**Kick-off: pneumatic automation training workstation**

Vocational colleges need a bench on which a class can wire, program and fault-find a small automated plant driven mainly by compressed air. The plant feeds loose workpieces one at a time, carries them across the bench and sorts them by kind. The colleges run these benches all day and repair them with their own technicians. We plan 200 a year.

What it must do:
- Handle metal, white plastic and black plastic workpieces of up to 0.1 kg. A dozen are laid in flat, in any position, and one is handled every 8 s.
- Let students move stations with hand tools, without drilling.
- Let students wire the plant with 4 mm safety leads, and also run it without patching.
- Shut the control gear away after class.

What it must fit:
- A 900 mm clear doorway, rolled by hand; length up to 1,350 mm, height up to 1,650 mm, mass up to 120 kg.
- A working surface 700 to 900 mm from the floor, which bears 300 N anywhere.
- 380 V three-phase, five-wire supply, 1.5 kVA at most, on an IEC 60309 plug (150 N to push home).
- Air at 6 bar through a 6 mm hose.

Safety:
- An emergency stop removes drive power and air pressure, however the leads are patched. Nothing may run while the stop is out of reach.
- All metal that can be touched is earthed.
- Anything that opens takes 800 N down on its edge without the bench tipping (IEC 61010-1).

Technicians must be able to change worn parts, sensors and valves with hand tools.

We have sheet-metal, machining, welding, moulding and finishing shops, an electronics assembler, and regular suppliers of castings, extrusions, springs, rubber, pneumatics and drives.

# The design

The workpiece comes first, because everything else is sized round it. I choose a disc 30 mm across and 16 high: it lies flat by itself, and in aluminium it weighs 30 g. The grip is still worked out for the full 0.1 kg.

**A top that can be rearranged, and a place for the control gear**

A steel plate with tapped holes would fix the stations to its grid. Slotted aluminium lets them slide, so the top is ten 6063 planks, 79.4 wide and 20 thick, with slots 40 apart. The planks span 1,129 mm between the side rails. With 300 N in the middle of one plank, the moment is 300 × 1,129 / 4 = 84,700 N mm. On a section of about 28,800 mm⁴ that gives 29 MPa and 4.5 mm of sag. The frame is 35 mm profile, sawn, drilled and screwed, and the top is 1,200 × 800 at a height of 800.

The inverter, PLC, power supplies and main switch fill four modules, 1,065 wide in a row and 285 deep. On the top they would take almost a third of it. In a cabinet at the back, students would reach over moving arms to patch. I put them in a drawer that opens 375 mm on 45 kg slides and shuts them away after class. The price is tipping, which I come back to.

**Feeding a loose dozen**

A gravity magazine is simpler, but somebody has to stack it. A vibrating bowl would take loose parts, but needs tuning. I use a flat dish of 122 mm radius with a slow curved blade that sweeps parts out to the wall. From there they run in single file into a nest. A 24 V gearmotor turns the blade at 15 rpm with 1 N m.

A full lane would stall that motor, so the blade is driven through a slip clutch. Two linings, friction 0.35, 59 N of spring and a mean radius of 12 mm give 2 × 0.35 × 59 × 0.012 = 0.5 N m. The deck, wall and trough are 5052 sheet; the blade is laser-cut stainless.

**Carrying the part 285 mm**

A straight gantry would need a 285 mm cross stroke and a beam over the edge of the dish, just where hands load parts. An arm that swings 66° about a point behind both places covers the same distance, and draws in from 262 to 162 mm radius before it swings. Four air motions do the work at 5 bar:

- *Swing.* About 0.62 kg, workpiece included, sits at 162 mm, so with the arm itself the inertia is near 0.019 kg m². Reaching 90°/s in 0.1 s takes 0.3 N m; the vane actuator gives 0.7. Its two bearings stand 45 mm apart and see about 40 N each with the arm out. Shock absorbers on two slotted steel wings end the swing, so both ends can be set.
- *Extend.* A twin-rod cylinder, 100 mm stroke, 175 N. I choose it for its guidance: 6.1 N at 137 mm from its face puts 8 MPa in the two 8 mm rods.
- *Lift.* A 16 mm cylinder, 75 mm stroke, pulls 86 N against about 2.5 N of weight. Its hexagonal rod keeps the gripper from turning.
- *Grip.* 33 N at the piston becomes 33 × 5.5 / 7.5 / 2 = 12 N at each jaw. With friction of 0.2 that holds 4.8 N, against 1 N of workpiece.

The arm, head plate and fingers are milled 6061. The hollow fingers centre the part. It then drops 40 mm to the belt through an acetal guide with a 34 mm bore and a conical mouth.

**Sorting**

A belt 47 wide runs between rollers 647 apart. Inductive, fibre-optic and capacitive sensors each stand beside a 10 mm cylinder that pushes a part into its chute. The cylinder gives 39 N; the part needs under 1 N. The 60 mm stroke carries the part's middle past the chute's brow, so it tips and slides.

The belt gearmotor is three-phase, so that students also have an inverter to wire and program. Its 3.5 N m is far more than the belt needs, and sets about 35 MPa of shear in the drive roller's 8 mm journal, and some 43 at its flat. At 40 rpm the belt runs at 67 mm/s. Both rollers are crowned to track it, and two jack screws tension it.

**Making 200 a year**

No shape here earns a die or a mould. Profiles are sawn, and drilled in jigs where they need holes. Panels, cases and brackets are DC01, laser-cut and folded, which asks for corner reliefs and an inner radius of one thickness. Holes for panel devices are at least 0.4 over what passes through, for the powder coat. Rollers and the feeder spindle are turned C45. Actuators, valves, sensors, castors, slides and electronics are bought.

**Wiring, and keeping it safe however it is patched**

An 84-way terminal strip along the front edge brings the plant's sensors and its seven manifold valves to safety sockets. A 37-pole harness joins the strip to the PLC. The start button and the inverter's direction would still take five leads in the drawer, so a control cable joins the button, PLC and inverter modules. With harness and control cable in, the plant runs without a lead; with both and the motor cable pulled, students wire it with leads. The drawer's cables hang in loops for its travel, and those for the top rise through a bushed and clamped 25 mm hole into a duct.

The stop button has two contacts, and no patch socket touches the wire from the coil to the second. The stop button drops a contactor that takes 380 V off the inverter and 24 V off the outputs. The air dump valve lies across the contactor's coil, so it vents at the same moment. So does the coil of a relay beside the supplies, which takes 24 V and 12 V off every socket, the strip's included. A magnetic switch in the coil's feed closes only when the drawer is right out, with the stop button in front of the user. Within each size, every type of circular connector has its own key angle, so no plug enters another type's socket.

Anodising insulates, so a steel strap runs under the top and bites each plank through a toothed washer. Powder coat insulates too, so toothed washers also lie under the side panels' lower screws, and under those of the modules' handles, the touch panel and the arm's stop wings. The stations' slot nuts are serrated, and bite afresh when a station is moved.

**Building and repairing it**

The frame goes together first, then the planks, screwed on from below, side panels, drawer, strip and rear panel. Conveyor, feeder and manipulator follow on the open top, then air and wiring. The belt is laced, so it changes in place. Each bearing plate is held by two screws from outside; for the one beside the motor, the motor's stand is unbolted first. Valves unscrew singly from their manifold. With the drawer right out, a module stands 18 mm clear of the top's edge. Unplugged, and with any fixed cable unclipped, it lifts out, and four screws free its lid.

**Against the memo**

Three changes called for below are still missing from the model that follows: the wheeled legs under the drawer, the earthing of the top frame, slides and regulator, and thicker foot brackets under the arm. All three hold up the model's release.

- Doorway 900: met, 802 deep over the mains inlet, unplugged. Length: met, 1,200.
- Height 1,650: met as piped, just under 1,500 at the hose arch. How far the arch rises as the arm moves is to be tested.
- Mass 120 kg: met by estimate, 97 to 105 kg. On three castors that is 35 kg each, against 50 rated.
- Surface height: met, 800. Surface load of 300 N: met, 29 MPa in a plain plank and about 33 across the cable hole, or 100 at the hole's edge with a notch factor of 3, against some 170 at which 6063-T6 yields.
- Moving stations without drilling: met, with M5 nuts that drop into the slots and turn to grip.
- Payload 0.1 kg: met, 4.8 N of hold.
- Sorting metal, white and black: to be tested, with the fibre-optic sensor set to tell white from black.
- One part every 8 s: the arm's cycle is 2.0 s of extending, 1.5 of lifting, 1.5 of swinging and 0.4 of gripping, 5.4 s in all, or 6.4 with 0.1 s of ramp on each of the ten strokes and swings. Whether the feeder keeps up is to be tested.
- Running all day: not shown. A part every 8 s is 450 cycles an hour, against which the lives of the cylinders, valves, tubes and clutch linings must be worked out before release.
- A dozen loose parts: to be tested. A part standing on its rim is not fed and must be laid flat, and an occasional jam will make the clutch slip until someone clears it.
- Wiring with safety leads: met. Running without patching: met. The start button needs two leads and the inverter three, all in the drawer. These five wires also run in the control cable between the modules, pulled like the harness for wiring practice.
- Control gear shut away: met.
- 1.5 kVA: met. The supplies and PLC take 0.9 A × 230 V = 0.2 kVA, and the belt motor 0.15 A × 380 V × 1.73 = 0.1 kVA. Anything plugged into its two outlets comes on top. Behind the main switch alone that could be 10 A × 230 V = 2.3 kVA, so they have a 2 A fuse of their own, which must blow at 2.1 times its rating and so holds the whole to 0.3 kVA + 4.2 A × 230 V = 1.3 kVA.
- Air at 6 bar, 6 mm hose: met; the regulator has a 6 mm fitting and is set to 5 bar.
- Five-wire supply: met, the inlet has 3P+N+PE for 380 V and 16 A.
- Inlet, 150 N: to be tested. Panel screws stand close to it in the corner of leg and rail.
- Stop, and nothing running out of its reach: met for the air, the belt drive and the feeder motor. Were one 24 V socket left live, a lead from it to the feeder motor's socket would keep the motor turning, with 0.5 N m at the blade, and a lead to the switched 24 V socket would bring power back without a reset. The relay beside the supplies leaves no such socket. The price is that the sensors and touch panel go dark at each stop.
- Earthing: **missed** for the top frame's rails and corner cubes, the drawer's slides and their rails, and the regulator, and to be tested on each bench, and again at any station that has been moved. The long top rails meet the frame only through painted cubes, and the planks only through plain nuts; the top side rails and slide rails meet the legs only through plain screw heads on anodising, and the slides meet the tray through its coat; the regulator is painted too, and hangs from a plastic nut. Toothed washers must go under the cubes' screws, the side panels' upper screws and the slides' screws in the tray, and between the regulator and its bracket; each slide rail needs an earth lead. With plain washers and nuts, powder coat and anodising would cut off the side panels, the modules' handles, the touch panel's housing and legs, and the stations; toothed washers and serrated nuts join them. The arm, the rollers and the feeder's blade reach earth only through what they turn on, so the test must include them.
- 800 N on an open edge: **missed**. With the drawer right out, I estimate that about 350 N on its front edge lifts the rear castors, or nearer 300 N if the front castors are turned inward. The front legs stand 70 mm back from the top's edge and there is no folding foot. Wheeled legs under the drawer's front must take the 800 N straight to the floor, since the slides bear only 45 kg; how they clear a door sill has to be worked out. Until then, nobody may sit or lean on the open drawer.
- Hand-tool repairs: met for belts, sensors and valves. The bearings are pressed on the rollers' ends, close against the rails, so how easily a hand puller draws them is to be tested.

One more weak spot: an arm that jams as it extends pushes 175 N at 465 mm above the top. Each upright's front foot screw then sees 87.5 × 465 / 60 = 680 N, which may bend the 3 mm foot brackets or slip them along their slots. With 17 mm of lever on a foot 20 wide, it gives up to 680 × 17 / 30 = 385 MPa, and DC01 yields at 280 or less. The arm's brackets must be 6 mm steel, for 680 × 14 / 120 = 79 MPa; whether they slip still needs a test.

design.py (build123d, millimetres) builds the pieces and their assembly, and ends with product, the parts list, where each made piece names the folder of its shop programs. Its other words: bodies: what moves as one, the first standing still; joins: how the copies of a body hold; joints: a tree, each at 0 in the pose drawn; holds_by: the pair that keeps a setting, or hand, or load; loose: taken away before the rest moves; stops: copies that meet at the end of a range; loops: pins that close a linkage; couples: gears, screws, belts and cables; springs: their two ends; cables: drawn only; order: each copy with the way it comes from, and how far; show: about six seconds of the product at work; carries: the load of its use; yearly: how many are made in a year; spec: the ratings, loads, sizes and flows of such a product; drives: what moves each axis; tools: tool points with their payload. Part 1 of 6:

FILE: design.py
"""Pneumatic automation training workstation: disc feeder, four-motion manipulator and sorting belt on a slotted bench."""

from contextlib import contextmanager
from math import acos, asin, atan2, copysign, cos, degrees, hypot, radians, sin, sqrt, tan

from build123d import *


UP, DOWN, LEFT, RIGHT, FRONT, REAR = (0, 0, 1), (0, 0, -1), (-1, 0, 0), (1, 0, 0), (0, -1, 0), (0, 1, 0)
CUT = Mode.SUBTRACT
SIDES = (-1, 1)

# Threads and fits
PITCH = {2.5: 0.45, 3: 0.5, 4: 0.7, 5: 0.8, 6: 1, 10: 1.5}
CLEAR = {2.5: 2.9, 3: 3.4, 4: 4.5, 5: 5.5, 6: 6.6, 10: 10.5}
SINK, SINK_DEPTH = {4: 8, 5: 9, 6: 10.5}, 5  # counterbores for cap screws
EDGE, LEAD_IN = 0.5, 0.4  # chamfers on turned ends and on seats
COAT_PLAY, CATCH_PLAY = 0.4, 0.3  # for powder of up to 0.12 a face: a hole over what goes through it, and a snap's catch over the bare sheet
G18, G14 = (9.728, 0.907), (13.157, 1.337)  # ISO 228 G1/8 and G1/4: diameter, pitch

# Profiles: slot 6 (20 series, M5 hammer nuts) and slot 8 (M6 hammer nuts); half widths and depths from the face
SLOT_6 = [(3, 0), (3, 1.6), (5.5, 1.6), (5.5, 3.4), (2.9, 6)]
SLOT_8 = [(4, 0), (4, 2.1), (8.5, 2.1), (8.5, 7.2), (5.3, 10.5)]
SLOT_8_LIP, SLOT_8_DEPTH = SLOT_8[1][1], SLOT_8[-1][1]
BAR, POST = 35, 20  # frame profile, station profile
END_TAP = 18  # thread depth in a profile's end

# Bench
TOP_Z, TOP_W, TOP_D = 800, 1200, 800
PLANK_PITCH, PLANK_T, END_CAP_T, SLOT_PITCH = 80, 20, 2, 40
PLANK_W = PLANK_PITCH - 0.6  # the seams take the extrusion's 0.3 of tolerance, so that each plank is placed by its own screws
PLANK_CELLS = 59  # between its two narrow hollows, which take the end caps
PLANK_Y = [PLANK_PITCH * (k + 0.5) - TOP_D / 2 for k in range(TOP_D // PLANK_PITCH)]
INNER_W = 1094  # between the legs
LEG_X = (INNER_W + BAR) / 2
LEG_Y = (-312.5, 345)
TOP_RAIL_Y = (TOP_D - SLOT_PITCH) / 2
TOP_RAIL_Z = TOP_Z - PLANK_T - BAR / 2
SIDE_RAIL_L = 2 * TOP_RAIL_Y - BAR
CORNER_WALL, CORNER_ACCESS, CORNER_TAP, CORNER_COVER = 5, 12, 13, 1  # the corner cubes are screwed into both rails' ends
BAY_D, BAY_Y = LEG_Y[1] - LEG_Y[0] - BAR, sum(LEG_Y) / 2
CASTOR_H, CASTOR_TRAIL, CASTOR_WHEEL, CASTOR_STEM = 70, 22, 50, 20
GUSSET_T, GUSSET_IN, GUSSET_ARM = 5, 37.5, 70  # castor plate: castor and rail screws from the leg's axis
BASE_Z = CASTOR_H + GUSSET_T
FLOOR_Z = BASE_Z + BAR
LEG_L = TOP_RAIL_Z - BAR / 2 - BASE_Z
SIDE_BOLT_Y = [y + SLOT_PITCH / 2 for y in PLANK_Y[1:-1]]
LONG_BOLT_X = (-400, 0, 400)
STRIP_LENGTHS = {"Leg": LEG_L, "Long": INNER_W, "Top side": SIDE_RAIL_L, "Bottom side": BAY_D}  # the black strips in the outer slots
SHEET = 1.2
PANEL_SCREW_Y = (-208, 16, 240)  # in the side panels' lower and upper flanges
SIDE_PLAY, SIDE_LAP = 2, 29  # a side panel stands short of the top rail, and laps its inner face with slots
FLOOR_LIP = 20
REAR_H, REAR_LAP, REAR_FLANGE = 590, 30, 25  # the rear panel laps the legs and the bottom rail; the modules' heat leaves over its folded top edge
REAR_Y = LEG_Y[1] + BAR / 2 + SHEET
INLET_AT, INLET_HOLE, INLET_SCREWS, INLET_HELD = (505, 42), 46, 56, 30  # in the corner of leg and rail, with a pair of the panel's screws in each
REAR_SCREWS = [(-LEG_X, 70), *(at for s in SIDES for at in ((LEG_X, INLET_AT[1] + s * INLET_HELD), (INLET_AT[0] + s * INLET_HELD, -BAR / 2))),
               *(at for s in SIDES for at in ((s * LEG_X, 320), (s * LEG_X, 565), (s * 180, -BAR / 2)))]
REAR_EARTH_AT, FLOOR_EARTH_AT = (420, 90), (250, 300)

# Drawer
FRONT_W, FRONT_H, FRONT_D, FRONT_Z = 1112, 148, 15, 611
FRONT_Y = LEG_Y[0] - BAR / 2 - 1 - FRONT_D
PULL_X, PULL_W, PULL_H = 300, 104, 34  # the pulls' bodies
SLIDE_L, SLIDE_T, SLIDE_H, SLIDE_Z, DRAWER_TRAVEL = 500, 12.7, 45, 600, 375
SLIDE_ROOM = SLIDE_T + 0.5  # the slides' sprung fixing tabs take a side space of 12.7 to 13.5
SLIDE_Y = LEG_Y[0] - BAR / 2 + 2
SLIDE_FIXED, SLIDE_MOVING = (55, 250, 460), (30, 150, 265)  # screws, from the front end
TRAY_W, TRAY_D, TRAY_H, TRAY_Z = INNER_W - 2 * SLIDE_ROOM, 307, 115, 545
TRAY_Y = FRONT_Y + SHEET + TRAY_D / 2
TRAY_REAR, TRAY_REAR_H, TRAY_STUD_Z, TRAY_EARTH_X = TRAY_Y + TRAY_D / 2, 70, 16, -240
INTERLOCK_Y, INTERLOCK_UP = LEG_Y[0] + DRAWER_TRAVEL, 42  # a switch on the right slide faces a magnet on the leg when the drawer is right out
INTERLOCK_D, INTERLOCK_L, INTERLOCK_NOSE, INTERLOCK_T, INTERLOCK_SCREW = 18, 42, 6, 2, 16
MAGNET_D, MAGNET_T, MAGNET_FLOOR = 20, 5, 2.5
SLIDE_TABS = (*SLIDE_MOVING, *(INTERLOCK_Y - SLIDE_Y + s * INTERLOCK_SCREW for s in SIDES))

MODULE_W, POWER_W, MODULE_D, CASE_H, CASE_T, FACE_T, FACE_LIP = 298, 168, 285, 112, 1, 1.5, 18
FACE_Z = CASE_H + FACE_T
CASE_D = MODULE_D - 2 * (FACE_T + COAT_PLAY)  # the face drops over it freely; its tall, loose-cornered walls spring out to the screws
MODULE_Y = TRAY_Y + TRAY_D / 2 - 5 - MODULE_D / 2
MODULE_X = {"Inverter": -383.5, "PLC": -84.5, "Button": 214.5, "Power": 448.5}
CASE_SCREW_IN, CASE_SCREW_Z, TAPPING_PILOT = 30, 102, 2.2
HANDLE_D, HANDLE_SPAN, HANDLE_H, HANDLE_R, HANDLE_Y, HANDLE_TAP = 6, 100, 30, 12, 124, 9
SOCKET_D, SOCKET_NECK, SOCKET_TAIL = 12, 18, 4  # IEC 61010 safety socket for 4 mm plugs
SOCKET_HOLE, DEVICE_HOLE = SOCKET_D + COAT_PLAY, 16 + COAT_PLAY
STANDOFF_HOLE, PLUG_W = 7.1, 12
EARTH_AT, STRIP_EARTH_AT = (45, -120), (-470, 18)  # earth studs in each case and in the strip
FACE_EARTH_AT = (72, -130)
STUD_HOLE, LUG_T, LUG_L, LUG_Z, LOCK_T, NUT_T = 4, 1, 14, 1.8, 0.5, 3.2
STUD_L, STAR_STUD_L, LUG_FAN = 10, 16, 36  # studs for one lug and for several, and the angle from lug to lug
CASE_LUGS, REAR_LUGS = {"Inverter": 5, "PLC": 3, "Button": 5, "Power": 6}, 3
INVERTER_SIZE, PLC_SIZE, BREAKER_SIZE = (108, 128, 128), (182, 90, 87), (72, 84, 80)
NOSE = {"Inverter": INVERTER_SIZE[1], "PLC": 54, "Leakage breaker": 47}  # what stands through the face; the terminals stay under it
PLC_POLES, PLC_PORT = [11 * (k - 6.5) for k in range(14)], (-PLC_SIZE[0] / 2 - 8, 0, 35)  # its terminal screws, and its RS-485 terminals
SUPPLY_24_SIZE, SUPPLY_12_SIZE, RELAY_SIZE = (159, 97, 30), (99, 82, 30), (45, 58, 48)
STOP_RELAY_SIZE = (50, 50, 30)  # low enough for the module's wires to pass over it
EAR = 7  # from a unit's side to its fixing holes
UNITS = {  # in each case: piece, middle, size, height of its standoffs
    "Inverter": [("Inverter", (0, 15), INVERTER_SIZE, 8)],
    "PLC": [("PLC", (0, 0), PLC_SIZE, 45)],
    "Button": [("24 V supply", (-50, 60), SUPPLY_24_SIZE, 8), ("12 V supply", (-70, -70), SUPPLY_12_SIZE, 8), ("Stop relay", (95, 55), STOP_RELAY_SIZE, 8)],
    "Power": [("Leakage breaker", (-25, 50), BREAKER_SIZE, 35), ("Stop contactor", (-35, -62), RELAY_SIZE, 8)]}
BUTTON_X = [44 * (k - 2.5) for k in range(6)]
LAMP_Y, BUTTON_Y, SWITCH_Y, SOCKET_BELOW = 96, 36, -36, 28
STOP_AT, RESET_AT, BUZZER_AT, SELECTORS_AT = (100, SWITCH_Y), (100, -90), (-110, SWITCH_Y), [(-50, SWITCH_Y), (10, SWITCH_Y)]
LAMPS_AT, BUTTONS_AT = [(x, LAMP_Y) for x in BUTTON_X], [(x, BUTTON_Y) for x in BUTTON_X]
CONTROLS_AT = [*LAMPS_AT, *BUTTONS_AT, BUZZER_AT, *SELECTORS_AT]
POT_AT, FUSES_AT, DC_FUSES_AT = (105, 20), [(x, -14) for x in (-56, -28, 0)], [(55, -24), (55, -52)]
OUTLET_FUSE_AT = (56, -14)
GLAND_AT, LINK_Y = (50, 90), 120
THICK_D, LINK_D, MOTOR_LEAD_D, SIGNAL_D = 10.5, 8, 6, 4  # mains cable and harness; links and motor cable; the motor's own lead; serial, control and stop leads
CONNECTORS = {  # panel thread, angle from the first key to the second, cable, and where on which face. No plug enters another kind's socket
    "Inverter link": (20, 60, LINK_D, {"Power": (-16, LINK_Y), "Inverter": (126, LINK_Y)}),
    "Button link": (20, 90, LINK_D, {"Power": (-56, LINK_Y), "Button": (126, LINK_Y)}),
    "PLC link": (20, 120, LINK_D, {"Button": (-126, LINK_Y), "PLC": (100, LINK_Y)}),
    "Output": (20, 150, LINK_D, {"Inverter": (105, 65)}),
    "Harness": (30, 60, THICK_D, {"PLC": (-120, 30)}),
    "Serial": (16, 60, SIGNAL_D, {"PLC": (-80, LINK_Y)}),
    "Dump": (16, 90, SIGNAL_D, {"Power": (20, LINK_Y)}),
    "Interlock": (16, 150, SIGNAL_D, {"Power": (64, LINK_Y + 4)}),
    "Control": (16, 120, SIGNAL_D, {"Button": (-88, LINK_Y), "PLC": (70, LINK_Y), "Inverter": (-100, LINK_Y)})}
PLUG_DEPTH, ELBOW_Z, ELBOW_L, KEY_W, KEYWAY_W = 20, 32, 30, 1.8, 2.2  # circular connectors: depth, the elbow's axis and length, and their keys
DRAWER_CABLES = {"Mains": ("Power", GLAND_AT, THICK_D),  # those that leave the drawer: module, place on its face, diameter
                 **{use: (name, at, CONNECTORS[use][2]) for use in ("Output", "Harness", "Serial", "Dump") for name, at in CONNECTORS[use][3].items()}}
CLIP_T, CLIP_REACH = 1, 14  # P-clips: band, and from the cable to the screw
OUTLET_AT, OUTLET_CUT = (0, -88), (110, 60)
SOCKETS_AT = {
    "Inverter": [(35 * (k - 1.5), -88) for k in range(4)] + [(x, 15 + 24 * k) for x in (-118, -90) for k in range(-2, 3)],
    "PLC": [(20 * (k - 6.5), y) for y in (96, 74, -74, -96) for k in range(2, 14)][:-1],  # the last input has no socket: it is wired to the stop circuit
    "Button": [(x + 9.5 * s, y - SOCKET_BELOW) for x, y in CONTROLS_AT for s in SIDES] + [(30 * k, -98) for k in range(-4, 2)],
    "Power": [(28 * k, -40) for k in range(-2, 3)]}
FACE_HOLES = {
    "Inverter": [(POT_AT, DEVICE_HOLE)], "PLC": [],
    "Button": [(STOP_AT, 22.1 + COAT_PLAY), *((p, DEVICE_HOLE) for p in [*CONTROLS_AT, *DC_FUSES_AT, RESET_AT])],
    "Power": [(GLAND_AT, 20 + COAT_PLAY), *((p, DEVICE_HOLE) for p in [*FUSES_AT, OUTLET_FUSE_AT])]}

# Terminal strip and ducts
STRIP_L, STRIP_H, STRIP_Y, STRIP_FLANGE = 1130, 29, (-369, -270), 23
STRIP_T = FACE_T  # the sheet that the sockets snap into
STRIP_SCREW_X, STRIP_SCREW_Y = [-537 + 350 * k for k in range(4)], -380
WAY_PITCH, WAYS, BLOCKS, FIRST_WAY = 11.2, 14, 6, -386
WAY_X = [FIRST_WAY + WAY_PITCH * k for k in range(WAYS * BLOCKS)]
BLOCK_X = [sum(WAY_X[WAYS * k:WAYS * (k + 1)]) / WAYS for k in range(BLOCKS)]
POLE_X = [WAY_PITCH * (k - (WAYS - 1) / 2) for k in range(WAYS)]
TERMINAL_Y, TERMINAL_D, TERMINAL_H, SOCKET_Y = -286, 18, 23, (-326, -344)
BOARD_W, BOARD_Y, BOARD_T = 156, (-353, -278), 1.6
SLEEVE_D, SLEEVE_HOLE = 8, 8.6  # each terminal's pin passes the steel in a sleeve of its own, with room for the coat and the block's pitch error
BOARD_HOLES, BOARD_SCREWS, BOARD_POST = (1.7, 2.3, 1, 3.2), [(-56, -20), (56, -20)], 5.4  # terminal pins, socket tails, header pins, screws
RAIL_WAYS = {"24 V": (2, 6, 10), "0 V": (0, 4, 8, 12)}  # on each of the first five boards; the ways between them carry seven signals
HEADER_Y, HEADER_PINS = -20, [2.5 * k for k in range(4, -5, -1)]  # 24 V, the seven signals, 0 V
PHASE_WAYS, EARTH_WAYS = (8, 9, 10), (12, 13)  # on the sixth board; the way at each side of the phases is left dead
DUCT_W, DUCT_H, DUCT_WALL, DUCT_SLOT = 30, 40, 1.3, 5
DUCT_Y, DUCT_X, DUCT_SCREW_Y, DUCT_SCREW_X = -253, (-590, 572), -260, (-500, -10, 480)
BRANCH_X, BRANCH_Y, BRANCH_SCREW_Y = -237, (DUCT_Y + DUCT_W / 2 + 1.5, 344), (-180, 300)
DUCT_SLOT_X = [FIRST_WAY + WAY_PITCH * k for k in range(-17, 86)]
TRUNK_AT, TRUNK_HOLE, TRUNK_NOTCH = (BRANCH_X, PLANK_Y[6]), 25, (40, 10)  # the drawer's cables rise through the top inside the duct
TRUNKS = [((-4, 4.5), THICK_D), ((6, 0.5), LINK_D), ((-4, -6), 3), ((5, -6), 3),  # in that hole: harness, motor cable, two earth wires,
          ((2, 9), SIGNAL_D), ((6, 7), SIGNAL_D)]  # serial lead and dump valve's lead
TRUNK_CLAMP_H, MOTOR_LEAD_AT = 15, (DUCT_SLOT_X[-2], -220)
EARTH_BAR_AT, EARTH_BAR_H, EARTH_BAR_SCREW, EARTH_BAR_WAYS = (BRANCH_X, 20), 8.5, 26, (-12, -4, 5, 13)  # under the top
BOND_X, BOND_W, BOND_T = EARTH_BAR_AT[0] - EARTH_BAR_SCREW, 14, 2  # the strap that joins every plank to that bar
BOND_Y = [y - copysign(SLOT_PITCH / 2, y) for y in PLANK_Y]
BRANCH_SLOT_Y = [BRANCH_Y[0] + WAY_PITCH * k for k in range(1, 52)]

# Foot brackets
FOOT_T, FOOT_H, FOOT_L, FOOT_SCREW_Z, FOOT_SLOT = 3, 68, 30, 55, (14, 20)

# Touch panel
PANEL_AT, PANEL_TILT = (-423, -180, 1043), 12
HOUSING_W, HOUSING_H, HOUSING_D = 260, 200, 50
PANEL_CUT, PANEL_BEZEL, PANEL_SCREEN = (215, 152), (226, 163), (154, 87)  # 7 inch panel
CLAMP_X = 70
PANEL_LEG_T, PANEL_LEG_W, PANEL_LEG_FOOT, PANEL_LEG_SCREWS = 3, 36, 50, (20, 40)
WASHER_T, CLINCH_HOLE = 1.6, 8.7
TILT_R = 40  # from the pivot to the screw that limits the tilt
TILT_SCREWS = [(0, 0), (TILT_R * cos(radians(PANEL_TILT)), TILT_R * sin(radians(PANEL_TILT)))]  # down the housing's side, and toward its back

# Tower light
TOWER_AT, TOWER_D, TOWER_POLE, TOWER_SCREW = (-443, 300), 47, 16, 20
TOWER_Z = (331, 396, 459, 522, 535)  # above the top: base, green, red, cap, end

# Manipulator
SWING_AT, SWING_HALF, SWING_POSE = (-244, 260), 33, 14
UPRIGHT_X, UPRIGHT_L = 60, 360
HEAD_W, HEAD_Y, HEAD_T = 144, (-62, 32), 10
HEAD_Z = TOP_Z + UPRIGHT_L + HEAD_T
VANE_D, VANE_H, VANE_SHAFT, VANE_FLAT = 50, 68, 10, 4.5
VANE_SCREWS = [(20 * cos(radians(a)), 20 * sin(radians(a))) for a in (30, 150, 270)]
VANE_PORTS, PORT_HOLE = [(-8, 16), (8, 16)], 12
WING_T, WING_OFF, WING_L, WING_H, WING_FOOT, WING_TOE = 3, 30, 120, 68, (33, 80), 7
WING_SCREWS = [(43, 15), (68, 15)]  # along the wing, and across from the arm's middle at its stop
STOP_Z, STOP_SLOT, SENSOR_S, BUFFER_S, SWING_SENSOR_GAP = 47, (32, 102), 55, 92, 1
ARM_Z, ARM_T, ARM_W, ARM_S = HEAD_Z + VANE_H + 3, 14, 30, (-35, 120)
ARM_SCREWS, STRIKER_SCREWS = (-14, 110), (58, 86)
STRIKER_S, STRIKER_T, STRIKER_H = (44, 100), 12, 32
TWIN_S, TWIN_L, TWIN_W, TWIN_T, TWIN_BORES, TIE_T, EXTEND = 125, 160, 54, 20, 14, 14, 100
TWIN_PORTS, TWIN_SWITCHES, TWIN_GROOVE = (-148, -38), (-18, 82), 22
LIFT_S, LIFT_Z, LIFT, LIFT_L, LIFT_D = 162, 1181, 75, 122, 19
LIFT_SWITCHES = (-26, 26 - LIFT_L)
HANGER_T, HANGER_W, HANGER_SCREW = 4, 32, 10
TIE_Z = ARM_Z + ARM_T + TWIN_T / 2
GRIPPER_Z, GRIPPER_W, GRIPPER_T, GRIPPER_H = 1124, 23, 17, 44
GRIPPER_SCREWS, GRIPPER_PORTS = (-9, -20), (-6, -20)
HOLDER_W, HOLDER_LUG, HOLDER_T, HOLDER_DROP = 20, 9, 5, 42
LEVER_AT, LEVER_ARM, GRIP = (5.5, -32), 7.5, 1.5
JAW_X, JAW_SCREWS = 10, (-48, -53.5)
FINGER_W, FINGER_T, FINGER_Z, FINGER_STEP, FINGER_R = 12, 11, (-70, -45), -57, 16.5
FINGER_LEAD, LEAD_ANGLE = 2, 60  # the cone that leads a part in between the fingers, and into the drop guide
GUIDE_Z, GUIDE_SCREW_Z, GUIDE_W = (872, 1150), (905, 935, 1138), 44  # hose guide on the right upright
MAST_Y, MAST_CLIPS, MAST_D = 298, [(-207, 900), (-205.5, 980)], 16.5  # the tubes that rise behind it
REACH = LIFT_S + EXTEND
PICK_AT, DROP_AT = [(SWING_AT[0] + s * REACH * sin(radians(SWING_HALF)), SWING_AT[1] - REACH * cos(radians(SWING_HALF))) for s in SIDES]
PART_D, PART_H, PART_EDGE = 30, 16, 1
GRIP_ON_PART = LEVER_AT[0] * tan(asin((FINGER_R - PART_D / 2) / LEVER_ARM))  # the piston's travel until the fingers bear; the rest is spare

FEEDER_AT, DECK_Z, DECK_T, DECK_R = (-466, 140), 973, 5, 130
FEEDER_POST_L, DECK_SINK = DECK_Z - DECK_T - TOP_Z, 11.2  # ISO 10642 M5
FEEDER_POSTS = [(-455, -20), (-522, 100), (-398, 180)]
DECK_TONGUE = [(-8, -178), (100, -178), (144, -138), (124, 0), (-100, 0), (-100, -55)]
NEST = hypot(PICK_AT[0] - FEEDER_AT[0], PICK_AT[1] - FEEDER_AT[1])
OUTLET = degrees(atan2(PICK_AT[1] - FEEDER_AT[1], PICK_AT[0] - FEEDER_AT[0]))
DISH_R, DISH_T, DISH_H, DISH_TURN, DISH_STRAIGHT = 122, 2, 40, 275, 45  # the wall is open wherever the gripper can come down
TROUGH_T, TROUGH_W, TROUGH_LANE, KERB_R = 5, 50, 31.5, 100  # there the trough's kerb, lower than the fingers, leads stray parts back to the wall
LANE_R = DISH_R - TROUGH_LANE / 2  # the parts go round the wall in single file, and on along its tangent to the nest
LANE_RUN = sqrt(NEST ** 2 - LANE_R ** 2)
LANE_TURN = OUTLET + degrees(atan2(LANE_R, LANE_RUN))
EYE_X, EYE_SCREW, TROUGH_SCREW = LANE_RUN + 34, 12.7, (106, -72)
FEED_MOTOR_SCREWS = [(15.5 * cos(radians(a)), 15.5 * sin(radians(a)) - 7) for a in (30, 150, 210, 330)]  # 37 mm gear motor
BLADE_HUB, BLADE_T, BLADE_W, BLADE_CURVE, BLADE_SWEEP = 24, 2, 8, 125, 43.5  # it curves back enough to sweep the parts outward, too little to wedge them on the wall
BLADE_TIP = Vector(BLADE_HUB, -BLADE_CURVE) + Vector(0, BLADE_CURVE).rotate(Axis.Z, -BLADE_SWEEP)
BLADE_LAG = degrees(acos((NEST ** 2 + BLADE_TIP.length ** 2 - ((PART_D + BLADE_W) / 2) ** 2) / (2 * NEST * BLADE_TIP.length)))
BLADE_HOME = OUTLET - BLADE_LAG - degrees(atan2(BLADE_TIP.Y, BLADE_TIP.X))  # its tip holds the last part in the nest
BLADE_POSE = 150
CLUTCH_D, CLUTCH_BORE, CLUTCH_FLAT, LINING_T = 32, 14, 6.1, 1  # slips at 0.5 N m: two linings, friction 0.35, 59 N from the spring
SPRING_WIRE, SPRING_D, SPRING_COILS, SPRING_FREE, SPRING_FITTED = 2, 19, 6, 37, 26
SPINDLE_Z, SPINDLE_FLANGE, SPINDLE_D, SPINDLE_FLAT, SPINDLE_SET_Z = 2.5, 3, CLUTCH_BORE - 0.2, CLUTCH_FLAT - 0.1, 10
SPINDLE_BORE, SPINDLE_DRILLED = (6, 14), (5.8, 16)  # reamed, and before reaming
BLADE_Z = SPINDLE_FLANGE + LINING_T
SPRING_Z = BLADE_Z + 2 * BLADE_T + LINING_T
SPINDLE_L, SPINDLE_FLAT_Z = SPRING_Z + SPRING_FITTED, BLADE_Z + BLADE_T
COLUMN_D, COLUMN_L, COLUMN_TAP, COLUMN_STUD = 20, 72, 12, 20

# Conveyor
BELT_Y, BELT_W, BELT_T, RAIL_Z, RAIL_X, RAIL_OFF = 40, 47, 2, 916, (-160, 548), 36
RAIL_Y = (BELT_Y - RAIL_OFF, BELT_Y + RAIL_OFF)
RAIL_FACE, RAIL_TOP = RAIL_OFF + POST / 2, RAIL_Z + POST / 2
ROLLER_X, CONVEYOR_LEG_X = (RAIL_X[0] + 33, RAIL_X[1] - 28), (RAIL_X[0] + POST / 2, RAIL_X[1] - POST / 2)
CONVEYOR_LEG_L = RAIL_Z - POST / 2 - TOP_Z
ROLLER_D, ROLLER_W, ROLLER_NECK, JOURNAL, RAIL_HOLE = 30, 50, 10, 8, 13.5
CROWN, CROWN_FLAT = 0.4, 20  # both rollers taper to their ends by this much, which tracks the belt
BEARING_D, BEARING_W = 19, 6  # 698
WAVE_FITTED = 1  # the wave washer behind each outer ring takes up the rails' spacing
TAKE_UP, TAKE_UP_X = 10, ROLLER_X[0] - 3  # the idler's slot in the rails and its middle
IDLER_END, DRIVE_END = RAIL_FACE + 7, RAIL_FACE + 25
JOURNAL_FLAT, JOURNAL_FLAT_L = 3.5, 12  # for the coupling's set screw
PLATE_L, PLATE_H, PLATE_T, PLATE_SCREW, PLATE_HOLE = 56, 26, 9, 18, 13
JACK_X, JACK_L, JACK_H, JACK_Z, JACK_SCREW, JACK_THREAD, JACK_BOLT = -84, 24, 26, 8, 40, 9, 6
BED_X, BED_T, BED_SCREW_X = (-112, 500), 5, (-40, 199, 480)
BED_Z = RAIL_TOP + BED_T
BELT_Z = BED_Z + BELT_T
FUNNEL_W, FUNNEL_Y, FUNNEL_Z, FUNNEL_H, FUNNEL_BORE, FUNNEL_LEAD = 50, (-35, 27), BELT_Z + PART_H + 2, 27, 34, 4
FUNNEL_SCREWS = [(-12, -27), (12, -27)]
BRACKET_T = 3
PHOTO_X, PHOTO_Z, PHOTO_T = -148, 943, 2
SENSOR_Z, SENSOR_LAG = BELT_Z + PART_H + 2, 8  # the sorting sensors' faces; they stand downstream, to see a part once it is before the pusher
STATION_X, STATION_W, STATION_SCREW = [127 + 144 * k for k in range(3)], 38, 10
STATION_TOP, STATION_HOLE = (986, 972, 972), (12.2, 6.2, 12.2)
PUSH, PUSHER_Z, PUSHER_L, PUSHER_D, TIP_D, TIP_L = 60, 941, 106, 14, 14, 12
PUSHER_SWITCHES = (-26, 26 - PUSHER_L)
CHEEK, CHEEK_H, CHEEK_X, CHEEK_SINK = 20, 19, 35, 6  # the black blocks at each chute's mouth
CHEEK_LEAD = (5, 14)  # their flanks funnel a part in
CHUTE_W, CHUTE_L, CHUTE_SLOPE, CHUTE_WALL, CHUTE_T = 56, 100, 30, 16, 2
MOTOR_FRAME, MOTOR_OFFSET, MOTOR_Y, MOTOR_HEAD, MOTOR_L, MOTOR_FLAT = 80, 15, -60, 52, 127, 4
MOTOR_X = ROLLER_X[1] - MOTOR_OFFSET
MOTOR_SCREWS = [(47 * cos(radians(a)), 47 * sin(radians(a))) for a in (45, 135, 225, 315)]  # 80 mm frame, PCD 94
MOTOR_GLAND = (50, -14)  # at the back of the terminal box
STAND_T, STAND_W, STAND_FOOT, STAND_RIB, STAND_SCREW = 3, 86, 62, 68, (20, -100)
COUPLING_Y, COUPLING_D, COUPLING_L = -32, 22, 30
AMPLIFIER_AT, AMPLIFIER_FOOT = (300, -100), 3

# Air
MANIFOLD_AT, MANIFOLD_L, MANIFOLD_W, MANIFOLD_H, MANIFOLD_SCREW = (-5, 260), 160, 58, 25, 73
VALVE_X, VALVE_H, VALVE_PORT, VALVE_SCREWS = [19 * (k - 3) for k in range(7)], 27, 9.5, [(-6, -22), (6, 22)]
REGULATOR_AT, REGULATOR_BACK, REGULATOR_SCREW = (515, 300, 927), 24, (12, 340)
DUMP_AT, DUMP_SIZE, DUMP_FOOT, DUMP_PORT = (60, 360), (28, 30, 25), 3, (8, 11)  # vents every actuator at a stop
THROTTLE_Z, THROTTLE_OUT = 9.5, 17


def seat(point, axis=UP, along=None):
    """The place whose z points along axis and whose x points along `along`."""
    return Plane(origin=point, x_dir=along or (REAR if abs(axis[0]) > 0.9 else RIGHT), z_dir=axis).location


def block(xs, ys, zs, mode=Mode.ADD):
    """Feature: a box between two values of x, y and z; one number is a size about the middle."""
    spans = [sorted(v) if isinstance(v, tuple) else (-v / 2, v / 2) for v in (xs, ys, zs)]
    with Locations(tuple((a + b) / 2 for a, b in spans)):
        Box(*(b - a for a, b in spans), mode=mode)


def boss(d, start, axis, length, mode=Mode.ADD):
    """Feature: a cylinder from start along axis."""
    with Locations(seat(start, axis)):
        Cylinder(d / 2, length, align=(Align.CENTER, Align.CENTER, Align.MIN), mode=mode)


def bore(d, start, axis, depth):
    """Feature: a round hole with a flat floor."""
    boss(d, start, axis, depth, CUT)


def blind_hole(d, start, axis, depth):
    """Feature: a drilled hole that ends in the drill's point."""
    bore(d, start, axis, depth)
    with Locations(seat(Vector(start) + Vector(axis) * depth, axis)):
        Cone(d / 2, 0, d / 2 / tan(radians(59)), align=(Align.CENTER, Align.CENTER, Align.MIN), mode=CUT)


def blind_thread(d, start, axis, depth):
    """Feature: a tapped hole, drilled three pitches deeper than its thread."""
    blind_hole(d - PITCH[d], start, axis, depth + 3 * PITCH[d])
    bore(d, start, axis, depth)


def hexagon(flats, start, axis, length, mode=Mode.ADD):
    """Feature: a hexagonal prism."""
    extrude(seat(start, axis) * Face(Wire.make_polygon([Vector(flats / 3 ** 0.5, 0).rotate(Axis.Z, 60 * k) for k in range(6)])), length, mode=mode)


def turned(*outline):
    """A body of revolution about z, from its half outline (radius, z)."""
    with BuildPart() as body:
        with BuildSketch(Plane.XZ):
            Polygon(*outline, align=None)
        revolve(axis=Axis.Z)
    return body.part


def bent(line, t):
    """Section of a sheet that lies to the left of line, bent at an inner radius of one thickness."""
    near = [Vector(p) for p in line]
    ways = [(b - a).normalized() for a, b in zip(near, near[1:])]
    lefts = [Vector(-w.Y, w.X) for w in (ways[0], *ways, ways[-1])]
    far = [p + (m + n) * (t / (1 + m.dot(n))) for p, m, n in zip(near, lefts, lefts[1:])]
    with BuildSketch() as section:
        Polygon(*near, *far[::-1], align=None)
        for k in range(1, len(near) - 1):
            outer, inner = (near[k], far[k])[::1 if ways[k - 1].cross(ways[k]).Z > 0 else -1]
            fillet(section.vertices().sort_by_distance(outer)[0], 2 * t)
            fillet(section.vertices().sort_by_distance(inner)[0], t)
    return section.sketch


def folded(plane, line, t, span):
    """Feature: the bent section drawn on plane, between two distances along its normal."""
    low, high = span if isinstance(span, tuple) else (-span / 2, span / 2)
    extrude(plane.offset(low) * bent(line, t), high - low, dir=plane.z_dir)


def pan(w, d, t, end_h, side_h):
    """Feature: a tray on z = 0 with relieved corners; its long sides lap the ends."""
    relief = 3 * t
    folded(Plane.XZ, [(-w / 2, end_h), (-w / 2, 0), (w / 2, 0), (w / 2, end_h)], t, d - 2 * relief)
    folded(Plane.YZ, [(-d / 2, side_h), (-d / 2, 0), (d / 2, 0), (d / 2, side_h)], t, w - 2 * relief)
    for s in SIDES:
        block(w, (s * d / 2, s * (d / 2 - t)), (relief, side_h))
        block((s * w / 2, s * (w / 2 - t)), d - 2 * t - 0.5, (relief + t, end_h))


def slot(plane, middle, length, width, turn=0):
    """Feature: an oblong hole, cut 4 to each side of plane; length is between its centres."""
    with BuildSketch() as outline:
        with Locations(middle):
            SlotCenterToCenter(length, width, rotation=turn)
    extrude(plane * outline.sketch, 4, both=True, mode=CUT)


def holes(d, points, z=0, depth=12):
    """Feature: upright holes that reach depth to each side of z."""
    with Locations(*[(x, y, z) for x, y in points]):
        Cylinder(d / 2, 2 * depth, mode=CUT)


def round_corners(part, radius, axis, *near):
    """Feature: rounds the edges along axis that lie nearest to the given points."""
    edges = part.edges().filter_by(axis)
    fillet([min(edges, key=lambda e: (e.center() - Vector(p)).length) for p in near], radius)


def ears(middle, size):
    """The two fixing holes of a unit in a module, on a diagonal."""
    return [(middle[0] + s * (size[0] / 2 - 10), middle[1] + s * (size[1] / 2 + EAR)) for s in SIDES]


def module_width(name):
    return POWER_W if name == "Power" else MODULE_W


def connectors(name):
    """The circular connectors on a module's face: kind, panel thread, place."""
    return [(use, d, faces[name]) for use, (d, _, _, faces) in CONNECTORS.items() if name in faces]


def lug_seats(sheet, count):
    """The lugs on an earth stud, fanned out. The first brings the earth, and has a nut to itself."""
    return [Pos(0, 0, sheet + LUG_T * k + (LOCK_T + NUT_T) * (k > 0)) * Rot(0, 0, LUG_FAN * (k - (count - 1) / 2)) for k in range(count)]


def wing_frame(side):
    """x runs out along the arm as it stands at that stop."""
    return Rot(0, 0, side * SWING_HALF - 90)


WING_HOLES = {side: [tuple((wing_frame(side) * Pos(s, side * across)).position)[:2] for s, across in WING_SCREWS] for side in SIDES}
CLIP_STUDS = [(MODULE_X[name] + x + CLIP_REACH, d) for name, (x, _), d in DRAWER_CABLES.values()]
CASE_STUD, REAR_STUD = seat((*EARTH_AT, 0), UP, REAR), seat((REAR_EARTH_AT[0], REAR_Y, FLOOR_Z + REAR_EARTH_AT[1]), FRONT, UP)
LANE = Rot(0, 0, LANE_TURN)  # x runs along the feeder's outlet
TROUGH_EYE_HOLES = [(EYE_X, s * EYE_SCREW - LANE_R) for s in SIDES]
TROUGH_HOLE, *EYE_HOLES = [tuple((LANE * Pos(*p)).position)[:2] for p in (TROUGH_SCREW, *TROUGH_EYE_HOLES)]
POST_HOLES = [(x - FEEDER_AT[0], y - FEEDER_AT[1]) for x, y in FEEDER_POSTS]


# ---------------------------------------------------------------- profiles

def section(w, h, shape, across, ends, radius):
    """A profile's outline, with T-slots at `across` on both wide faces and one in each narrow face."""
    with BuildSketch() as outline:
        RectangleRounded(w, h, radius)
        mouths = [Pos(x, s * h / 2) * Rot(0, 0, 90 - 90 * s) for x in across for s in SIDES] + [Pos(s * w / 2, 0) * Rot(0, 0, -90 * s) for s in ends]
        with Locations(*mouths):
            Polygon(*[(-x, -deep) for x, deep in shape], *[(x, -deep) for x, deep in shape[::-1]], align=None, mode=CUT)
    return outline.sketch


def frame_section():
    with BuildSketch() as outline:
        add(section(BAR, BAR, SLOT_8, [0], SIDES, 2))
        Circle((6 - PITCH[6]) / 2, mode=CUT)
        with GridLocations(26, 26, 2, 2):
            RectangleRounded(5, 5, 1, mode=CUT)
    return outline.sketch


def post_section(cells=1):
    cores = [POST * (k - (cells - 1) / 2) for k in range(cells)]
    with BuildSketch() as outline:
        add(section(POST * cells, POST, SLOT_6, cores, SIDES, 1.5))
        with Locations(*[(x, 0) for x in cores]):
            Circle((5 - PITCH[5]) / 2, mode=CUT)
        if cells > 1:
            RectangleRounded(5.4, 16.4, 1, mode=CUT)
    return outline.sketch


def plank_section():
    with BuildSketch() as outline:
        add(section(PLANK_W, PLANK_T, SLOT_6, [-SLOT_PITCH / 2, SLOT_PITCH / 2], SIDES, 0.8))
        RectangleRounded(25.4, 16.4, 1, mode=CUT)
        RectangleRounded(50, 4.4, 1, mode=CUT)
        with GridLocations(PLANK_CELLS, 1, 2, 1):
            RectangleRounded(4.8, 16.4, 1, mode=CUT)
    return outline.sketch


def tap_ends(d, length, depths, cores=(0,)):
    """Feature: threads in the core holes at a profile's lower and upper end."""
    for x in cores:
        for z, axis, depth in zip((0, length), (UP, DOWN), depths):
            if depth:
                bore(d, (x, 0, z), axis, depth)


def cross_hole(d, z, axis, sunk=()):
    """Feature: a screw's hole through a frame profile; its head sits on the floor of the slot on the sunk sides."""
    way = Vector(axis)
    bore(CLEAR[d], way * -BAR + Vector(0, 0, z), axis, 2 * BAR)
    for s in sunk:
        bore(SINK[d], way * (s * (BAR / 2 - SLOT_8_DEPTH)) + Vector(0, 0, z), tuple(way * s), BAR)


LEG_TAPS = (13, END_TAP)
LEG_CROSS = [(6, BAR / 2, RIGHT, SIDES), (6, SLIDE_Z - BASE_Z, REAR, SIDES)]
SIDE_RAIL_CROSS = [(6, y + SIDE_RAIL_L / 2, REAR, (1,)) for y in LEG_Y] + [(5, y + SIDE_RAIL_L / 2, REAR, (-1,)) for y in SIDE_BOLT_Y]
LONG_RAIL_CROSS = [(5, x + INNER_W / 2, REAR, (-1,)) for x in LONG_BOLT_X]
PLANK_HOLE_Z = TRUNK_AT[0] + TOP_W / 2 - END_CAP_T
CONVEYOR_RAIL_CROSS = [(RAIL_HOLE, x - RAIL_X[0], RIGHT) for x in (TAKE_UP_X, ROLLER_X[1])] + [(CLEAR[5], x - RAIL_X[0], REAR) for x in CONVEYOR_LEG_X]


def make_leg():
    with BuildPart() as leg:
        extrude(frame_section(), LEG_L)
        tap_ends(6, LEG_L, LEG_TAPS)
        for hole in LEG_CROSS:
            cross_hole(*hole)
    return leg.part


def make_top_side_rail():
    with BuildPart() as rail:
        extrude(frame_section(), SIDE_RAIL_L)
        tap_ends(6, SIDE_RAIL_L, (CORNER_TAP, CORNER_TAP))
        for hole in SIDE_RAIL_CROSS:
            cross_hole(*hole)
    return rail.part


def make_top_long_rail():
    with BuildPart() as rail:
        extrude(frame_section(), INNER_W)
        tap_ends(6, INNER_W, (CORNER_TAP, CORNER_TAP))
        for hole in LONG_RAIL_CROSS:
            cross_hole(*hole)
    return rail.part


def make_bottom_long_rail():
    with BuildPart() as rail:
        extrude(frame_section(), INNER_W)
        tap_ends(6, INNER_W, (END_TAP, END_TAP))
    return rail.part


def make_bottom_side_rail():
    with BuildPart() as rail:
        extrude(frame_section(), BAY_D)
    return rail.part


def make_slide_rail():
    with BuildPart() as rail:
        extrude(frame_section(), BAY_D)
        tap_ends(6, BAY_D, (END_TAP, END_TAP))
    return rail.part


def make_plank():
    with BuildPart() as plank:
        extrude(plank_section(), TOP_W - 2 * END_CAP_T)
    return plank.part


def make_cable_plank():
    with BuildPart() as plank:
        add(make_plank())
        bore(TRUNK_HOLE, (0, -PLANK_T, PLANK_HOLE_Z), REAR, 2 * PLANK_T)
    return plank.part


def make_upright():
    with BuildPart() as upright:
        extrude(post_section(2), UPRIGHT_L)
        tap_ends(5, UPRIGHT_L, (0, END_TAP), (-POST / 2, POST / 2))
    return upright.part


def post(length):
    with BuildPart() as piece:
        extrude(post_section(), length)
        tap_ends(5, length, (0, END_TAP))
    return piece.part


def make_feeder_post():
    return post(FEEDER_POST_L)


def make_conveyor_leg():
    return post(CONVEYOR_LEG_L)


def make_conveyor_rail():
    with BuildPart() as rail:
        extrude(post_section(), RAIL_X[1] - RAIL_X[0])
        for d, z, axis in CONVEYOR_RAIL_CROSS:
            bore(d, Vector(axis) * -POST + Vector(0, 0, z), axis, 2 * POST)
        with BuildSketch(Plane.YZ):
            with Locations((0, TAKE_UP_X - RAIL_X[0])):
                SlotCenterToCenter(TAKE_UP, RAIL_HOLE, rotation=90)
        extrude(amount=POST, both=True, mode=CUT)
    return rail.part


# ---------------------------------------------------------------- bench

def make_castor_plate():
    edge, end = -BAR / 2 + 2, GUSSET_ARM + 14
    with BuildPart() as plate:
        with BuildSketch() as outline:
            Polygon((edge, edge), (end, edge), (end, 22), (22, end), (edge, end), align=None)
            fillet(outline.vertices(), 5)
        extrude(amount=GUSSET_T)
        holes(CLEAR[6], [(0, 0), (GUSSET_ARM, 0), (0, GUSSET_ARM)])
        holes(CLEAR[10], [(GUSSET_IN, GUSSET_IN)])  # M10 castor stem
    return plate.part


def make_floor_panel():
    half = BAY_D / 2 - 1
    with BuildPart() as floor:
        folded(Plane.YZ, [(half, -FLOOR_LIP), (half, SHEET), (-half, SHEET), (-half, -FLOOR_LIP)], SHEET, INNER_W - 2)
        block(2 * LEG_X + BAR - 6, 2 * half - 6 * SHEET, (0, SHEET))
        holes(CLEAR[6], [(s * LEG_X, y - BAY_Y) for s in SIDES for y in PANEL_SCREW_Y])
        holes(STUD_HOLE, [(FLOOR_EARTH_AT[0], FLOOR_EARTH_AT[1] - BAY_Y)])
    return floor.part


def side_panel(side):
    out, toe, rail = BAR / 2 + 0.3 + SHEET, -BAR / 2 + 2, LEG_L - BAR - SHEET
    line = [(toe, 0), (out, 0), (out, rail - SIDE_PLAY), (-BAR / 2, rail - SIDE_PLAY), (-BAR / 2, rail + SIDE_LAP)]
    with BuildPart() as panel:
        folded(Plane.XZ, [(side * x, z) for x, z in line[::side]], SHEET, BAY_D - 2)
        holes(CLEAR[6], [(0, y - BAY_Y) for y in PANEL_SCREW_Y])
        for y in PANEL_SCREW_Y:
            slot(Plane.YZ.offset(-side * BAR / 2), (y - BAY_Y, rail + BAR / 2), SIDE_PLAY, CLEAR[6], 90)
    return panel.part


def make_left_panel():
    return side_panel(-1)


def make_right_panel():
    return side_panel(1)


def make_rear_panel():
    back = REAR_Y - LEG_Y[1]
    with BuildPart() as panel:
        folded(Plane.YZ, [(back, 0), (back, REAR_H), (back - REAR_FLANGE, REAR_H)], SHEET, INNER_W - 4)
        block(INNER_W + 2 * REAR_LAP, (back - SHEET, back), (-REAR_LAP, REAR_H - 6 * SHEET))
        for d, (x, z) in ((INLET_HOLE, INLET_AT), (STUD_HOLE, REAR_EARTH_AT), *((CLEAR[6] + COAT_PLAY, at) for at in REAR_SCREWS)):
            bore(d, (x, 0, z), REAR, BAR)
        for u in SIDES:
            for v in SIDES:
                bore(CLEAR[4], (INLET_AT[0] + u * INLET_SCREWS / 2, 0, INLET_AT[1] + v * INLET_SCREWS / 2), REAR, BAR)
    return panel.part


def make_bonding_strap():
    foot = (2 * EARTH_BAR_SCREW, EARTH_BAR_AT[1])
    with BuildPart() as strap:
        with BuildSketch():
            SlotCenterToCenter(BOND_Y[-1] - BOND_Y[0], BOND_W, rotation=90)
            with Locations((EARTH_BAR_SCREW, foot[1])):
                SlotCenterToCenter(foot[0], BOND_W)  # the earth bar lies on this arm
        extrude(amount=BOND_T)
        holes(CLEAR[5], [foot, *((0, y) for y in BOND_Y)])
    return strap.part


def make_interlock_plate():
    with BuildPart() as plate:
        block(2 * INTERLOCK_SCREW + 16, (-10, INTERLOCK_UP + 16), (0, INTERLOCK_T))
        fillet(plate.edges().filter_by(Axis.Z), 5)
        holes(CLEAR[4], [(s * INTERLOCK_SCREW, 0) for s in SIDES])
        holes(INTERLOCK_D + 0.3, [(0, INTERLOCK_UP)])
    return plate.part


def make_drawer_front():
    with BuildPart() as front:
        pan(FRONT_W, FRONT_H, SHEET, FRONT_D, FRONT_D)
        with GridLocations(2 * PULL_X, 1, 2, 1):
            Box(PULL_W + COAT_PLAY, PULL_H + COAT_PLAY, 10, mode=CUT)
    return front.part


def make_drawer_tray():
    with BuildPart() as tray:
        pan(TRAY_W, TRAY_D, SHEET, TRAY_H, TRAY_H)
        with Locations(*[(s * PULL_X, -TRAY_D / 2, FRONT_Z - TRAY_Z) for s in SIDES]):
            Box(PULL_W + 8, 10, PULL_H + 8, mode=CUT)
        for y in SLIDE_MOVING:
            bore(CLEAR[4], (-TRAY_W, SLIDE_Y + y - TRAY_Y, SLIDE_Z - TRAY_Z), RIGHT, 2 * TRAY_W)
        block(TRAY_W, (TRAY_D / 2 - SHEET, TRAY_D / 2), (TRAY_REAR_H, TRAY_H), CUT)  # the cables pass well above this edge
        for x in (TRAY_EARTH_X, *(x for x, _ in CLIP_STUDS)):
            bore(STUD_HOLE, (x, TRAY_D / 2, TRAY_STUD_Z), FRONT, SHEET)
    return tray.part


def case_screws(name):
    return [s * (module_width(name) / 2 - CASE_SCREW_IN) for s in SIDES]


def module_case(name):
    with BuildPart() as case:
        pan(module_width(name) - 6, CASE_D, CASE_T, CASE_H - 2, CASE_H - 2)
        holes(STANDOFF_HOLE, [p for _, middle, size, _ in UNITS[name] for p in ears(middle, size)])
        holes(STUD_HOLE, [EARTH_AT])
        for x in case_screws(name):
            bore(TAPPING_PILOT, (x, -MODULE_D, CASE_SCREW_Z), REAR, 2 * MODULE_D)
        with Locations(*[(12 * k, 0, 55) for k in range(-4, 5)]):
            Box(4, 2 * MODULE_D, 44, mode=CUT)  # vents
    return case.part


def module_face(name):
    half, low = MODULE_D / 2, FACE_Z - FACE_LIP
    with BuildPart() as face:
        folded(Plane.YZ, [(half, low), (half, FACE_Z), (-half, FACE_Z), (-half, low)], FACE_T, module_width(name))
        holes(SOCKET_HOLE, SOCKETS_AT[name], FACE_Z)
        for _, d, point in connectors(name):
            holes(d + COAT_PLAY, [point], FACE_Z)
        holes(STUD_HOLE, [FACE_EARTH_AT], FACE_Z)
        for point, d in FACE_HOLES[name]:
            holes(d, [point], FACE_Z)
        for piece, middle, size, _ in UNITS[name]:
            if piece in NOSE:
                with Locations((*middle, FACE_Z)):
                    Box(size[0] + 2, NOSE[piece] + 2, 10, mode=CUT)
        if name == "Power":
            with Locations((*OUTLET_AT, FACE_Z)):
                Box(*OUTLET_CUT, 10, mode=CUT)
        else:
            holes(CLEAR[3], [(u * HANDLE_SPAN / 2, v * HANDLE_Y) for u in SIDES for v in SIDES], FACE_Z)
        for x in case_screws(name):
            bore(3.2, (x, -MODULE_D, CASE_SCREW_Z), REAR, 2 * MODULE_D)
    return face.part


def make_inverter_case():
    return module_case("Inverter")


def make_inverter_face():
    return module_face("Inverter")


def make_plc_case():
    return module_case("PLC")


def make_plc_face():
    return module_face("PLC")


def make_button_case():
    return module_case("Button")


def make_button_face():
    return module_face("Button")


def make_power_case():
    return module_case("Power")


def make_power_face():
    return module_face("Power")


def make_module_handle():
    half = HANDLE_SPAN / 2
    with BuildPart() as handle:
        with BuildLine(Plane.XZ):
            FilletPolyline((-half, 0), (-half, HANDLE_H), (half, HANDLE_H), (half, 0), radius=HANDLE_R)
        with BuildSketch():
            with Locations((-half, 0)):
                Circle(HANDLE_D / 2)
        sweep()
        for s in SIDES:
            blind_thread(3, (s * half, 0, 0), UP, HANDLE_TAP)
    return handle.part

def make_strip_housing():
    (front, rear), t, (wide, high) = STRIP_Y, STRIP_T, TRUNK_NOTCH
    with BuildPart() as housing:
        folded(Plane.YZ, [(rear, 0), (rear, STRIP_H), (front, STRIP_H), (front, t), (front - STRIP_FLANGE, t)], t, STRIP_L - 6 * t)
        folded(Plane.XZ, [(STRIP_L / 2, 0), (STRIP_L / 2, STRIP_H), (-STRIP_L / 2, STRIP_H), (-STRIP_L / 2, 0)], t, (3 * t - rear, -front - 3 * t))
        holes(CLEAR[5], [(x, STRIP_SCREW_Y) for x in STRIP_SCREW_X])
        holes(SOCKET_HOLE, [(x, SOCKET_Y[k % 2]) for k, x in enumerate(WAY_X)], STRIP_H)
        holes(SLEEVE_HOLE, [(x, TERMINAL_Y) for x in WAY_X], STRIP_H)
        holes(BOARD_POST, [(x + u, TERMINAL_Y + v) for x in BLOCK_X for u, v in BOARD_SCREWS], STRIP_H)
        block((BRANCH_X - wide / 2, BRANCH_X + wide / 2), (rear, rear - t), (0, high), CUT)  # way in for the harness
        bore(STUD_HOLE, (STRIP_EARTH_AT[0], rear, STRIP_EARTH_AT[1]), FRONT, t)
    return housing.part


def make_motor_board():
    with BuildPart() as board:
        block(BOARD_W, tuple(y - TERMINAL_Y for y in BOARD_Y), (0, BOARD_T))
        holes(BOARD_HOLES[0], [(x, 0) for x in POLE_X])
        holes(BOARD_HOLES[1], [(x, SOCKET_Y[k % 2] - TERMINAL_Y) for k, x in enumerate(POLE_X)])
        holes(BOARD_HOLES[3], BOARD_SCREWS)
    return board.part


def make_strip_board():
    with BuildPart() as board:
        add(make_motor_board())
        holes(BOARD_HOLES[2], [(0, HEADER_Y + y) for y in HEADER_PINS])
    return board.part


def make_foot_bracket():
    with BuildPart() as bracket:
        folded(Plane.XZ, [(0, FOOT_H), (0, 0), (FOOT_L, 0)], FOOT_T, POST)
        round_corners(bracket, 4, Axis.Z, *[(FOOT_L, s * POST / 2, 0) for s in SIDES])
        round_corners(bracket, 4, Axis.X, *[(0, s * POST / 2, FOOT_H) for s in SIDES])
        bore(CLEAR[5], (0, 0, FOOT_SCREW_Z), RIGHT, FOOT_T)
        slot(Plane.XY, (sum(FOOT_SLOT) / 2, 0), FOOT_SLOT[1] - FOOT_SLOT[0], CLEAR[5])
    return bracket.part


def make_panel_housing():
    with BuildPart() as housing:
        pan(HOUSING_W, HOUSING_H, SHEET, HOUSING_D, HOUSING_D)
        Box(*PANEL_CUT, 10, mode=CUT)
        for down, back in TILT_SCREWS:
            bore(CLINCH_HOLE, (-HOUSING_W, down, HOUSING_D / 2 + back), RIGHT, 2 * HOUSING_W)
    return housing.part


def make_panel_leg():
    pivot = PANEL_AT[2] - TOP_Z
    with BuildPart() as leg:
        folded(Plane.XZ, [(0, pivot), (0, 0), (PANEL_LEG_FOOT, 0)], PANEL_LEG_T, PANEL_LEG_W)
        boss(PANEL_LEG_W, (0, 0, pivot), RIGHT, PANEL_LEG_T)
        round_corners(leg, 4, Axis.Z, *[(PANEL_LEG_FOOT, s * PANEL_LEG_W / 2, 0) for s in SIDES])
        bore(CLEAR[6], (0, 0, pivot), RIGHT, PANEL_LEG_T)
        half = PANEL_TILT - degrees((CLEAR[6] - 6) / 2 / TILT_R)
        with BuildSketch(Plane.YZ):  # the panel tilts from upright to twice as far as it stands
            SlotArc(Edge.make_circle(TILT_R, Plane((0, pivot, 0)), 270 - half, 270 + half), CLEAR[6])
        extrude(amount=PANEL_LEG_T, mode=CUT)
        holes(CLEAR[5], [(x, 0) for x in PANEL_LEG_SCREWS])
    return leg.part


def make_regulator_bracket():
    high, toe = REGULATOR_AT[2] + 20 - TOP_Z, REGULATOR_SCREW[1] - REGULATOR_AT[1] + 12
    with BuildPart() as bracket:
        folded(Plane.YZ, [(-22, high), (REGULATOR_BACK, high), (REGULATOR_BACK, 0), (toe, 0)], BRACKET_T, 44)
        round_corners(bracket, 4, Axis.Z, *[(s * 22, y, z) for s in SIDES for y, z in ((-22, high), (toe, 0))])
        holes(30.5, [(0, 0)], high)  # M30 x 1.5 bonnet
        holes(CLEAR[5], [(s * REGULATOR_SCREW[0], REGULATOR_SCREW[1] - REGULATOR_AT[1]) for s in SIDES])
    return bracket.part


# ---------------------------------------------------------------- manipulator

UPRIGHT_HOLES = [(u * UPRIGHT_X, v * POST / 2) for u in SIDES for v in SIDES]


def make_head_plate():
    with BuildPart() as plate:
        block(HEAD_W, HEAD_Y, (-HEAD_T, 0))
        fillet(plate.edges().filter_by(Axis.Z), 4)
        with Locations(*UPRIGHT_HOLES):
            CounterBoreHole(CLEAR[5] / 2, SINK[5] / 2, SINK_DEPTH)
        holes(CLEAR[4], VANE_SCREWS)
        holes(PORT_HOLE, VANE_PORTS)
        holes(4, WING_HOLES[-1] + WING_HOLES[1])  # M4
    return plate.part


def stop_wing(side):
    out = WING_OFF + WING_T
    with BuildPart() as wing:
        folded(Plane.YZ, [(side * y, z) for y, z in [(WING_TOE, 0), (out, 0), (out, WING_H)][::side]], WING_T, WING_FOOT)
        block((0, WING_L), (side * WING_OFF, side * out), (2.5 * WING_T, WING_H))
        round_corners(wing, 2, Axis.Y, *[(x, side * out, z) for x in (0, WING_L) for z in (2.5 * WING_T, WING_H)])
        slot(Plane.XZ.offset(-side * WING_OFF), (sum(STOP_SLOT) / 2, STOP_Z), STOP_SLOT[1] - STOP_SLOT[0], 8.3)  # M8 x 1 buffer and sensor
        holes(CLEAR[4], [(s, side * across) for s, across in WING_SCREWS])
    return wing.part


def make_left_stop_wing():
    return stop_wing(-1)


def make_right_stop_wing():
    return stop_wing(1)


def make_hose_guide():
    face, back = POST / 2 + BRACKET_T, POST + BRACKET_T + 2
    with BuildPart() as guide:
        folded(Plane.XY, [(face, 2), (face, back), (face - GUIDE_W, back)], BRACKET_T, (0, GUIDE_Z[1] - GUIDE_Z[0]))
        for z in GUIDE_SCREW_Z:
            bore(CLEAR[5], (0, POST / 2, z - GUIDE_Z[0]), RIGHT, POST)
    return guide.part


def make_swing_arm():
    with BuildPart() as arm:
        block(ARM_S, ARM_W, (0, ARM_T))
        fillet(arm.edges().filter_by(Axis.Z), 5)
        holes(VANE_SHAFT, [(0, 0)], depth=ARM_T)  # H7
        chamfer(arm.edges().filter_by(GeomType.CIRCLE).filter_by(lambda e: e.arc_center.X == 0 and e.arc_center.Z < 1), LEAD_IN)
        holes(4, [(s, 0) for s in ARM_SCREWS + STRIKER_SCREWS], depth=ARM_T)  # M4
        bore(5, (0, 0, ARM_T / 2), REAR, ARM_W)  # M5 set screw, on the shaft's flat
    return arm.part


def make_striker():
    with BuildPart() as striker:
        block(STRIKER_S, STRIKER_T, (-STRIKER_H, 0))
        fillet(striker.edges().filter_by(Axis.Y), 2)
        holes(CLEAR[4], [(s, 0) for s in STRIKER_SCREWS], depth=STRIKER_H)
    return striker.part


def make_lift_bracket():
    back, top = TWIN_S + TIE_T - LIFT_S, TIE_Z - LIFT_Z + 9
    with BuildPart() as bracket:
        folded(Plane.XZ, [(back, top), (back, -HANGER_T), (13, -HANGER_T)], HANGER_T, HANGER_W)
        round_corners(bracket, 8, Axis.Z, *[(13, s * HANGER_W / 2, 0) for s in SIDES])
        holes(10.2, [(0, 0)])  # M10 x 1 nose
        for s in SIDES:
            bore(CLEAR[4], (back, s * HANGER_SCREW, TIE_Z - LIFT_Z), RIGHT, HANGER_T)
    return bracket.part
